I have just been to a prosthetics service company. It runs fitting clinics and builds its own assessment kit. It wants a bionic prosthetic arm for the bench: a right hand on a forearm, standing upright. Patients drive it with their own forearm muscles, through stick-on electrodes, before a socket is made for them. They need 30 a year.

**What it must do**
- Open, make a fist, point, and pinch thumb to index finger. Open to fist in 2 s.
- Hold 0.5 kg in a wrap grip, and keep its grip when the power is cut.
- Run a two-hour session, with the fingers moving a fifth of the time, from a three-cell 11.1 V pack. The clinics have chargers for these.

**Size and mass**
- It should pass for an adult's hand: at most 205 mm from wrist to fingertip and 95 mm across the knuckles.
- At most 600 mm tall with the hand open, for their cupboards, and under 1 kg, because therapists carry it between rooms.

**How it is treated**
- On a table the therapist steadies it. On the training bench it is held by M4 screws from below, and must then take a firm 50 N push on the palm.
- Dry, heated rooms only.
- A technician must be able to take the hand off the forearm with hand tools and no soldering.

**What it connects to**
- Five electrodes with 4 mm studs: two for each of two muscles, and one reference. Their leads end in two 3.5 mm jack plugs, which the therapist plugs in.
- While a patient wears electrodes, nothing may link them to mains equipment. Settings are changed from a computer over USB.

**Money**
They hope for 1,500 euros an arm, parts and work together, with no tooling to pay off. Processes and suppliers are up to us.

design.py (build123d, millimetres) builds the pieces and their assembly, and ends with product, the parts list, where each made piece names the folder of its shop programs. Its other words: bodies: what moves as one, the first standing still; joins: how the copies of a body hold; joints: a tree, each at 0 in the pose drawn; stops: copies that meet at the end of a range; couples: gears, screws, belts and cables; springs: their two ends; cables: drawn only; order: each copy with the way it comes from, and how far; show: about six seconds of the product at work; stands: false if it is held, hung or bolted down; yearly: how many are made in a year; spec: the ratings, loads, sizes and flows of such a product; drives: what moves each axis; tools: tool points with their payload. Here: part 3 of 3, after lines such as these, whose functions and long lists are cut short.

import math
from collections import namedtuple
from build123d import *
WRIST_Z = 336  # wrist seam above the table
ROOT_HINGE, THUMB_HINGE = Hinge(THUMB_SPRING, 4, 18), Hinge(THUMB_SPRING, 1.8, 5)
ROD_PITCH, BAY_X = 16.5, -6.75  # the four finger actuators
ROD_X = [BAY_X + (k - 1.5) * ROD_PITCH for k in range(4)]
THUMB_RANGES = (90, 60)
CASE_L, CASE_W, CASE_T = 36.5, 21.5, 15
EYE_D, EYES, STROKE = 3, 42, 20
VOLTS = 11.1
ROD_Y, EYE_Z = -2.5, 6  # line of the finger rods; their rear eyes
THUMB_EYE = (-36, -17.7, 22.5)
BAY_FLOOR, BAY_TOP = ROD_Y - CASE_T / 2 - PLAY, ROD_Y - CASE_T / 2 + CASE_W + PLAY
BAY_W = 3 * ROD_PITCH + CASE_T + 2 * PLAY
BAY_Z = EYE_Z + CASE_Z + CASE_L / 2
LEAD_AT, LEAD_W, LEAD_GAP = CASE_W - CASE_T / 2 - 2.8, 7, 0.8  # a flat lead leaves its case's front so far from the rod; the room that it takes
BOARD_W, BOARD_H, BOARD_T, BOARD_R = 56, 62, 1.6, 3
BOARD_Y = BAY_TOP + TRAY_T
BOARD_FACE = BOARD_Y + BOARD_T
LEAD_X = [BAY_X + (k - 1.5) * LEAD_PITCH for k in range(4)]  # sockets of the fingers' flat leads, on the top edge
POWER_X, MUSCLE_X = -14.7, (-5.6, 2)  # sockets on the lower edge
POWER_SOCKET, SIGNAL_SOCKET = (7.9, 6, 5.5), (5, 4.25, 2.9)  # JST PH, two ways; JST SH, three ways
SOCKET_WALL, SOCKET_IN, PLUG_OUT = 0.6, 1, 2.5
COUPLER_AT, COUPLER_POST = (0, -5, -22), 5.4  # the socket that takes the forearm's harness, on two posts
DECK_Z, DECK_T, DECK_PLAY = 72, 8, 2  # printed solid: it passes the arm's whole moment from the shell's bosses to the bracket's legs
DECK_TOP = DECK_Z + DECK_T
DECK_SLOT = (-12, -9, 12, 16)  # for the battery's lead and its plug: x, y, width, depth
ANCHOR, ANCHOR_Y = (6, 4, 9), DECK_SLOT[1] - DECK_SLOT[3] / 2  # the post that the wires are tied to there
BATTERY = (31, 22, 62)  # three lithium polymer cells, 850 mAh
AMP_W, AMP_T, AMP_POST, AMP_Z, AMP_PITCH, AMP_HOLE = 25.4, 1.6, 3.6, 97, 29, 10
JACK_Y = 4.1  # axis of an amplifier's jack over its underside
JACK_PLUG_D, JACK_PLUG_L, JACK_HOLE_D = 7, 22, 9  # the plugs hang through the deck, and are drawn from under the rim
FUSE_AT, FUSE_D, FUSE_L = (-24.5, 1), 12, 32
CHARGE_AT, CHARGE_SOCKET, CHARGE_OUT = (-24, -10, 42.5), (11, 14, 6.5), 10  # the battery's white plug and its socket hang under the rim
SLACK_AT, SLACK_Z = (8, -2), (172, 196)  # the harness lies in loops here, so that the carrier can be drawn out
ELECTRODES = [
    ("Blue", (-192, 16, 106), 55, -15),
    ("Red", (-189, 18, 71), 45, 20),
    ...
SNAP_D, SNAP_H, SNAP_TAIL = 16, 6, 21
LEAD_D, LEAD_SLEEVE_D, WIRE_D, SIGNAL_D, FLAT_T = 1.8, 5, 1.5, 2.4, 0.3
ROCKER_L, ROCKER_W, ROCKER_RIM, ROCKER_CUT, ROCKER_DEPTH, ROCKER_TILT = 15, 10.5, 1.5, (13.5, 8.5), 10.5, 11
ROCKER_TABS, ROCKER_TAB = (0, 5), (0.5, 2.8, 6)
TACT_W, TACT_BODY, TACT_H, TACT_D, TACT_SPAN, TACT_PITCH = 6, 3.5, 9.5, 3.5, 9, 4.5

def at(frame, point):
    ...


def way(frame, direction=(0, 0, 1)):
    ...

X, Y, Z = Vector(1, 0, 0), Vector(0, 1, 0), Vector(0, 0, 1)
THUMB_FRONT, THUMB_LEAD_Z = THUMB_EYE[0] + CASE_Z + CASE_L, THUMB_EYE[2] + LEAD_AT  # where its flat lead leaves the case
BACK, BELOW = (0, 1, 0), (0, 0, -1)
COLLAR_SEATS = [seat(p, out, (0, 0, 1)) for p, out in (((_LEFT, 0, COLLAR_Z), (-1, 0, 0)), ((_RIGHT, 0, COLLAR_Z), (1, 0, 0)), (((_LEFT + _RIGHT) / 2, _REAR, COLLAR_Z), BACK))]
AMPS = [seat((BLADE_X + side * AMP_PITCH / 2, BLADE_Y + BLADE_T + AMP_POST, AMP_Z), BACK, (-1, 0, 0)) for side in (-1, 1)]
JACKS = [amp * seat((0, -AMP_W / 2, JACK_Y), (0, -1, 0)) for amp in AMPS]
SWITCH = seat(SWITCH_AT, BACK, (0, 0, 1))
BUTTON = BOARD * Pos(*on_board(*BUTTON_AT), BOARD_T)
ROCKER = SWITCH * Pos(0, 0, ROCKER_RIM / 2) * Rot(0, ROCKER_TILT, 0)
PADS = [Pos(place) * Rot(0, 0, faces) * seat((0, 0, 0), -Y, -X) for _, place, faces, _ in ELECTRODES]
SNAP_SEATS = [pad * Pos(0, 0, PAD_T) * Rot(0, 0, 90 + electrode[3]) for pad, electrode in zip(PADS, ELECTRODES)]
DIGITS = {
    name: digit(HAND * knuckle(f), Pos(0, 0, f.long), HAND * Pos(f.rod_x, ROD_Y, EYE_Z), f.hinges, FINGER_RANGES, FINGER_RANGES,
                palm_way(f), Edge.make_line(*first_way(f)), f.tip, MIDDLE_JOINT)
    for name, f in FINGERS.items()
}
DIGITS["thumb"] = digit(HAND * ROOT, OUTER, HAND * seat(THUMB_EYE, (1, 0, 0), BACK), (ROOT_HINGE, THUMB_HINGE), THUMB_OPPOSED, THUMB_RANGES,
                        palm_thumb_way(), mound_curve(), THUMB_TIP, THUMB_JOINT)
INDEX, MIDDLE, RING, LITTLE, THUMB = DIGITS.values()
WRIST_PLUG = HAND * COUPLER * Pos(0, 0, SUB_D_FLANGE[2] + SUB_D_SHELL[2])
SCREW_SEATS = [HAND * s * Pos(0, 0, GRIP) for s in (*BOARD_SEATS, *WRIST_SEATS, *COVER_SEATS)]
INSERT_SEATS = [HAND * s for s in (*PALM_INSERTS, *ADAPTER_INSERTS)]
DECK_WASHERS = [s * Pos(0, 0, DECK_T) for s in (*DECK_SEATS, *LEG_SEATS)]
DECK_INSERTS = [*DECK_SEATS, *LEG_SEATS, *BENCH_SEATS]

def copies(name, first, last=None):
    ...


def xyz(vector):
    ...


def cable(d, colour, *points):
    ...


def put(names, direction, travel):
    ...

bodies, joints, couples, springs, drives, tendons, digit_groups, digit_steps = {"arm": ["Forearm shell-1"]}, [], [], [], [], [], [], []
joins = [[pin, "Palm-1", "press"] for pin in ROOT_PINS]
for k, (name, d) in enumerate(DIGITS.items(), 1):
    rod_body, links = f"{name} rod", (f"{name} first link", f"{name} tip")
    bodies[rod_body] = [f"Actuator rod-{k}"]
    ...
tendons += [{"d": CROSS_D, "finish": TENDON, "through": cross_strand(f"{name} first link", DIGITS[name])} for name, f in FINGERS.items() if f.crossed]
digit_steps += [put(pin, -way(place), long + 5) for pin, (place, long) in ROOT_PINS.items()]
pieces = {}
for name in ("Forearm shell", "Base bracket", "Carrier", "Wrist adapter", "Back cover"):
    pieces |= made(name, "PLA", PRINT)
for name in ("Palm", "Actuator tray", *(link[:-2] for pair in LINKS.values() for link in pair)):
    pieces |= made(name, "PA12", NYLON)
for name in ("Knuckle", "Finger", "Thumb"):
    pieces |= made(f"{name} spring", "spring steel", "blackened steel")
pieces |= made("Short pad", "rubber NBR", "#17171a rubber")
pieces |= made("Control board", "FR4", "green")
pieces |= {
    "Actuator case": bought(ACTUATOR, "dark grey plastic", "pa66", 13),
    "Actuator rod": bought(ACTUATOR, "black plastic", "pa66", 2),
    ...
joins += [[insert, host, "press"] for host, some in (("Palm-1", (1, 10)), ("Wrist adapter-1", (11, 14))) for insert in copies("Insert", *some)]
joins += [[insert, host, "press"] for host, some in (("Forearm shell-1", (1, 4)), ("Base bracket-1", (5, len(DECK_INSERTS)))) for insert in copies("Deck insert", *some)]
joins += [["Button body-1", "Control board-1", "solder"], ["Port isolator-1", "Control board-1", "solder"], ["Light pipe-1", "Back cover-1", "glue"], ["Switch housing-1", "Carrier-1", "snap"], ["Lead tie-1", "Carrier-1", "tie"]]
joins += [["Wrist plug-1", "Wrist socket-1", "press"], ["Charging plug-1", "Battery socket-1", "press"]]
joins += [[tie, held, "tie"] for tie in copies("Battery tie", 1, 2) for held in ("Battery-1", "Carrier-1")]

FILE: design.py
joins += [[f"Electrode plug-{k}", f"Muscle amplifier-{k}", "press"] for k in (1, 2)]
PLUGGED = {"Power socket-1": "Power plug-1", "Signal socket-1": "Signal plug-1", "Signal socket-2": "Signal plug-2"}
joins += [join for s, p in PLUGGED.items() for join in ([s, "Control board-1", "solder"], [p, s, "press"])]
SNAPS = [f"{colour} snap-{sum(e[0] == colour for e in ELECTRODES[:k + 1])}" for k, (colour, *_) in enumerate(ELECTRODES)]
joins += [[snap, f"Electrode pad-{k}", "press"] for k, snap in enumerate(SNAPS, 1)]
bodies |= {"button": ["Button stem-1"], "rocker": ["Switch rocker-1"]}
joints += [
    {"name": "grip button", "type": "slide", "on": "arm", "moves": "button", "at": xyz(at(BUTTON, (0, 0, TACT_H))), "axis": xyz(-way(BUTTON)), "range": [0, 0.25]},
    {"name": "power switch", "type": "hinge", "on": "arm", "moves": "rocker", "at": xyz(ROCKER.position), "axis": xyz(way(ROCKER, (0, 1, 0))), "range": [-2 * ROCKER_TILT, 0]},
]


def in_hand(x, y, z):
    return x, y, z + WRIST_Z


# Supply rails and what hangs on them:
#   11.1 V, 850 mAh battery with its own cut-out and fuse -> white plug and socket -> 2 A fuse -> rocker switch, which cuts all drives
#   -> wrist plug and socket -> J1 -> current shunt -> five DRV8871 bridges, held to 0.21 A each, 1.05 A in all
#   5 V, 0.1 A from the board's regulator -> microcontroller, five potentiometers, two muscle amplifiers
#   index, middle, ring, little, thumb: motor on bridge U3 to U7, potentiometer on an analogue input, both by the flat lead to J4 to J8
#   closing and opening muscle: two electrodes -> jack -> amplifier -> three-core lead (5 V, ground, envelope) -> wrist plug and socket -> J2, J3;
#   the black reference electrode on the first jack serves both, by their common ground
#   grip button and lamp sit on the board; a motor that stalls is switched off after a second, and its screw holds the grip;
#   a temperature switch over the motors holds the controller in reset from 55 C on, which stops all five bridges
#   the USB service port has a TVS array and an isolator: the computer's 5 V feeds its outer half, the board's regulator its inner one,
#   and between the two the board has no copper for 8 mm, in any of its four layers
#   the 12.6 V, 0.8 A charger takes the white plug only once that is out of its socket, so it has no path to the wearer
SOCKET_Y = BOARD_FACE + 1
# The five flat leads are alike, 57 mm long; those of the fingers lie in a fold beyond the board's top edge.
FOLD = [(0, 24.8), (1.5, 26.3), (3, 24.8), (3, 19.2), (4.2, 18), (5.4, 19.2), (5.4, 24), (6.7, 25.3), (8, 24)]  # y, z from the case

flat_leads = [
    cable(FLAT_T, "#b9772a", *(in_hand(x, ROD_Y + LEAD_AT + y, BAY_Z + CASE_L / 2 + z) for y, z in ((0, 0), *FOLD)), in_hand(to, SOCKET_Y, BOARD_H), in_hand(to, SOCKET_Y, BOARD_H - 2))
    for x, to in zip(ROD_X, LEAD_X)
]
edge, side = BAY_X + BOARD_W / 2, BAY_X + BAY_W / 2 + LEAD_GAP / 2
flat_leads.append(cable(FLAT_T, "#b9772a", *(in_hand(x, y, THUMB_LEAD_Z) for x, y in (
    (THUMB_FRONT, THUMB_EYE[1]), (THUMB_FRONT + 5, THUMB_EYE[1]), (side - 6, BAY_FLOOR - 2.5), (side - 2, BAY_FLOOR - 1.2), (side, BAY_FLOOR + 1), (side, BAY_FLOOR + 3),
    (side, BOARD_Y - 2), (side, BOARD_Y), (side - 2, SOCKET_Y), (edge - 2, SOCKET_Y)))))


def to_wrist(x):
    """From the top of the forearm up to the wrist plug."""
    end = at(WRIST_PLUG, (x, 0, 10))
    return [end - Z * 35, end - Z * 8, end]


def from_wrist(x, to, size):
    """From the wrist socket to a socket on the board's lower edge."""
    (_, y0, z0), y, z = COUPLER_AT, BOARD_FACE + size[2] / 2, SOCKET_IN - PLUG_OUT
    return [in_hand(*p) for p in ((x, y0, z0 + 5), (x, y0 + 2, z0 + 9), ((x + to) / 2, 3, -10.5), (to, 11, -8.5), (to, y - 1.5, z - 3.5), (to, y, z))]


def slack(radius, start, turns):
    """Loops of a wire on its way up the forearm, from that bearing on."""
    (x, y), (z0, z1), count = SLACK_AT, SLACK_Z, round(8 * turns)
    return [(x + radius * math.cos(math.radians(start + 45 * k)), y + radius * math.sin(math.radians(start + 45 * k)), z0 + (z1 - z0) * k / count) for k in range(count + 1)]


BATTERY_TOP = DECK_TOP + BATTERY[2]
fuse_tags = [(FUSE_AT[0], FUSE_AT[1] + y, DECK_Z + FUSE_L) for y in (-3, 3)]
switch_tabs = [at(SWITCH, (x, 0, -ROCKER_DEPTH - ROCKER_TAB[2])) for x in ROCKER_TABS]
WRIST_WAYS = (-6, -3.5, 0, 4.5)  # x of plus, minus and the two muscle leads


def through_deck(k):
    """The way of one of four wires up through the deck, past the post that they are tied to."""
    return [(DECK_SLOT[0] + (k % 2 - 0.5) * WIRE_D, ANCHOR_Y + (0.55 + k // 2) * WIRE_D, z) for z in (DECK_Z - 6, DECK_Z, DECK_TOP + 6, DECK_TOP + 12)]


def battery_lead(k):
    """From the white plug, in a loop under the rim, to the battery."""
    x, y, z = CHARGE_AT[0] + 4 * k - 2, CHARGE_AT[1] - CHARGE_OUT, CHARGE_AT[2] + CHARGE_SOCKET[2] / 2
    return [(x, y, z), (x + 1.5, y - 4 + k, z - 1), (-15, -26 + 2 * k, 38.5), (-8, -25 + 2 * k, 36.5), (-2, -22 + 2 * k, 42), (-5, -18 + 2 * k, 57), *through_deck(k),
            (-10, -18 + 2 * k, 135), (-5, -16 + 2 * k, 149), (2, -15 + 2 * k, 149), (5, -15 + 2 * k, BATTERY_TOP)]


def socket_lead(k):
    """From the white socket, in a loop under the rim, up through the deck."""
    x, y, z = CHARGE_AT[0] + 4 * k - 2, CHARGE_AT[1] + CHARGE_SOCKET[1], CHARGE_AT[2] + CHARGE_SOCKET[2] / 2
    return [(x, y, z), (x + 2, y + 5, z - 1.5), (-21, 13 + 2 * k, 38.5), (-26.5, 14 + 2 * k, 36), (-31, 11 + 2 * k, 41), (-29, 6 + 2 * k, 52), (-19, -9 + 2 * k, 59), *through_deck(2 + k)]


harness = [
    *(cable(WIRE_D, colour, *battery_lead(k)) for k, colour in enumerate(("red", "black"))),
    cable(WIRE_D, "red", *socket_lead(0), (-16, -12, 112), (-19.5, -7.5, 120), (-23.5, -3, 116), fuse_tags[0]),
    cable(WIRE_D, "red", fuse_tags[1], (-24, 6, 117), (-17, 10, 123), (0, 9.5, 123), (14, 10.5, 122), switch_tabs[0]),
    cable(WIRE_D, "red", switch_tabs[1], switch_tabs[1] + Vector(0, -1, 9), (22, 12, 160), *slack(21.5, 90, 1.75), (24, 8, 208), (6, 4, 232), *to_wrist(WRIST_WAYS[0])),
    cable(WIRE_D, "black", *socket_lead(1), (-11, -12, 135), (-6, -12, 160), *slack(14, -100, 2), (12, -12, 208), (4, -8, 232), *to_wrist(WRIST_WAYS[1])),
    *(cable(SIGNAL_D, "grey", *(at(amp, (0, AMP_W / 2 + rise, JACK_Y)) for rise in (0, 8, 45)), *slack(*loops), (*leaves, 210), *to_wrist(x))
      for amp, x, loops, leaves in zip(AMPS, WRIST_WAYS[2:], ((18, 150, 2), (25, 65, 1.5)), ((-12, -3), (12, -25)))),
    *(cable(WIRE_D, colour, *from_wrist(x, POWER_X + pin, POWER_SOCKET)) for colour, x, pin in zip(("red", "black"), WRIST_WAYS, (-1, 1))),
    *(cable(SIGNAL_D, "grey", *from_wrist(x, to, SIGNAL_SOCKET)) for x, to in zip(WRIST_WAYS[2:], MUSCLE_X)),
]

SLEEVED = [(x, -42, LEAD_SLEEVE_D / 2 + 0.1) for x in (-3, 10)]  # a pale sleeve on the lead that passes the bracket's foot
LEAD_WAYS = [  # from under the rim, by the loops on the table, up to each electrode
    [(19, 8, 40), (20, 0, 17), (11, -12, 13), (-18, -24, 29), (-42, -26, 37), (-72, -26, 34), (-84, -26, 20), (-76, -28, 8), (-58, -30, 1), (-40, -36, 5), (-20, -42, 2), *SLEEVED,
     (16, -49, 1), (6, -58, 1), (-40, -58, 1), (-110, -30, 1), (-160, -6, 1), (-176, 0, 7), (-186, 4, 24), (-196, 5, 46), (-197, 6, 68)],
    [(16, 12, 40), (17, 5, 14), (8, -7, 12), (-18, -20, 26), (-42, -22, 34), (-70, -22, 31), (-80, -22, 20), (-73, -20, 9), (-62, -8, 1), (-80, 10, 1), (-110, 14, 1),
     (-162, 18, 1), (-178, 20, 11), (-181, 21, 30)],
    [(16, 18, 40), (16, 24, 10), (4, 26, 2), (-45, 22, 1), (-72, 22, 2), (-86, 20, 20), (-76, 24, 45), (-70, 30, 30), (-84, 30, 1), (-130, 28, 1), (-182, 28, 1), (-203, 8, 2), (-217, -1, 4)],
    [(20, 16, 40), (20, 12, 12), (9, 5, 9), (-6, -2, 16), (-28, -8, 18), (-45, -8, 11), (-56, 2, 3), (-62, 22, 4), (-80, 42, 1), (-112, 50, 1), (-124, 54, 6), (-129, 58, 20), (-139, 63, 31),
     (-151, 69, 32), (-180, 84, 54), (-225, 96, 92), (-262, 86, 116)],
    [(23, 18.5, 40), (22, 19, 10), (8, 12, 6), (-6, 4, 14), (-36, 2, 14), (-50, 8, 4), (-56, 24, 4), (-76, 46, 1), (-114, 54, 1), (-126, 58, 6), (-131, 62, 19), (-140, 67, 29),
     (-152, 73, 30), (-181, 88, 52), (-225, 100, 90), (-262, 92, 114), (-279, 78, 123)],
]
electrode_leads = [cable(LEAD_SLEEVE_D, "ivory", *SLEEVED)]
for k, ((colour, *_), snap_seat, points) in enumerate(zip(ELECTRODES, SNAP_SEATS, LEAD_WAYS)):
    end, fan = at(JACKS[k > 2], (0, 0, JACK_PLUG_L)), Vector((k % 3 - 1) * LEAD_D, 0, 0)
    tail = [at(snap_seat, (SNAP_TAIL + out, 0, SNAP_H / 2 - 0.3)) for out in (5, 0)]
    electrode_leads.append(cable(LEAD_D, colour.lower(), end + fan / 2, end + fan / 2 - Z * 4, *points, *tail))
    for station in electrode_leads[-1]["through"]:
        if station[1][2] < LEAD_SLEEVE_D:  # on the table it runs level
            station[2] = xyz(Vector(*station[2][:2]).normalized())


def each(names, frames, travel=12):
    """Steps that put each copy in along its seat's axis."""
    return [{"put": [name], "from": xyz(way(frame)), "travel": travel} for name, frame in zip(names, frames)]


def inserts(first, last):
    return each(copies("Insert", first, last), INSERT_SEATS[first - 1:])


def screws(first, last):
    return each(copies("Screw", first, last), SCREW_SEATS[first - 1:])


def deck_inserts(first, last):
    return each(copies("Deck insert", first, last), DECK_INSERTS[first - 1:])


def deck_screws(first, last):
    """Each with its washer on it. Those beside the bracket's web come in under the rim."""
    steps = []
    for k in range(first, last + 1):
        place, name = DECK_WASHERS[k - 1], f"deck screw {k}"
        steps.append({"group": name, "steps": [{"put": [f"Deck screw-{k}"]}, put(f"Deck washer-{k}", -way(place), 20)]})
        under_rim = {"put": [f"@{name}"], "path": [[0, 0, -48], [0, math.copysign(50, place.position.Y), 0]]}
        steps.append(under_rim if k in (3, 4) else put(f"@{name}", way(place), 20))
    return steps


ABOVE, FRONT = (0, 0, 1), (0, -1, 0)
order = [
    {"put": ["Base bracket-1"]}, *deck_inserts(5, len(DECK_INSERTS)), put("Carrier-1", ABOVE, 20), *deck_screws(5, 8),
    put("Fuse nut-1", ABOVE, 10), put("Fuse holder-1", BELOW, 40),
    put(copies("Muscle amplifier", 1, 2), ABOVE, 75), put(copies("Amplifier screw", 1, 4), BACK, 30),
    put(["Switch housing-1", "Switch rocker-1"], BACK, 25), put("Battery-1", ABOVE, 80),
    *({"put": [tie], "in_place": "tied"} for tie in (*copies("Battery tie", 1, 2), "Lead tie-1")),
    {"group": "shell", "steps": [{"put": ["Forearm shell-1"]}, *deck_inserts(1, 4)]}, put("@shell", ABOVE, 130), *deck_screws(1, 4),
    *digit_groups,
    {"group": "board", "steps": [{"put": ["Control board-1"]}, put(["Button body-1", "Button stem-1"], BACK, 10), put("Port isolator-1", BACK, 10), put(list(PLUGGED), BACK, 10)]},
    {"group": "adapter", "steps": [{"put": ["Wrist adapter-1"]}, *inserts(11, 14)]},
    {"group": "cover", "steps": [{"put": ["Back cover-1"]}, put("Light pipe-1", BACK, 12)]},
    {"group": "hand", "steps": [
        {"put": ["Palm-1"]}, *inserts(1, 10), *digit_steps,
        *(put([f"Actuator case-{k}", f"Actuator rod-{k}"], BACK, 55) for k in (5, 1, 2, 3, 4)),  # each with its tendon through its eye
        *(step for part in ("Clamp washer", "Clamp screw") for step in each(copies(part, 1, 5), [d.clamp for d in DIGITS.values()])),
        put("Actuator tray-1", BACK, 30), put("@board", BACK, 20), *screws(1, 4),
        put("@adapter", BELOW, 20), *screws(5, 7), put("Wrist socket-1", BELOW, 25), put(copies("Socket screw", 1, 2), BELOW, 25),
        {"put": list(PLUGGED.values()), "path": [[0, 0, -5.3], [0, 15, 0]]}, put("@cover", BACK, 35), *screws(8, 11),
        put("Wrist plug-1", BELOW, 20)]},  # the harness's slack lets it stand out of the collar
    put("@hand", ABOVE, 30), *each(copies("Collar screw", 1, 3), COLLAR_SEATS),
    {"put": copies("Electrode plug", 1, 2), "path": [[0, 0, -50], [-90, 0, 0]]},
    {"group": "battery plug", "steps": [{"put": ["Battery socket-1"]}, put("Charging plug-1", FRONT, 15)]}, put("@battery plug", BELOW, 25),
    *each(SNAPS, PADS), *(put(pad, -way(place), 10) for pad, place in zip(copies("Electrode pad", 1, 5), PADS)),
]


def grip(seconds, **closed):
    return {"move": {name: part * STROKE - DIGITS[name].drawn for name, part in closed.items()}, "seconds": seconds}


product = {
    "name": "Myoelectric hand on a printed forearm",
    "yearly": 30,
    "pieces": pieces,
    "bodies": bodies,
    "joins": joins,
    "joints": joints,
    "stops": [{"joint": "thumb root", "at": THUMB_RANGES[0] - ROOT_HINGE.bend, "between": ["Thumb mound-1", "Palm-1"]}],
    "couples": couples,
    "springs": springs,
    "drives": drives,
    "tools": [{"on": "Middle tip-1", "at": xyz(at(MIDDLE.tip, (0, -11, 15))), "payload_kg": 0.5}],
    "cables": [*tendons, *flat_leads, *harness, *electrode_leads],
    "order": order,
    "show": [
        grip(0.7, index=0, middle=0, ring=0, little=0, thumb=0),  # open
        grip(1.7, index=0.97, middle=0.97, ring=0.97, little=0.97, thumb=0.83),  # fist, with the fingertips at the palm
        grip(1.3, index=0),  # point
        grip(1, index=0.3, middle=0.3, ring=0.3, little=0.3),
        grip(0.4, thumb=1),  # the thumb goes into opposition
        grip(0.5, index=0.585),  # pinch: the index finger's pad comes down on the thumb's
        grip(1.5, index=0, middle=0, ring=0, little=0, thumb=0),
    ],
    "stands": False,  # its weight lies beside its narrow foot: on the bench it is steadied by hand, or screwed down
    "spec": {
        "grams": 820,
        "volts": VOLTS,
        "watts": 12,
        "loads": [{"on": "Palm-1", "newtons": 50, "way": list(BACK), "at": list(in_hand(BAY_X, -25, 50))}],  # a firm push on the palm
    },
}
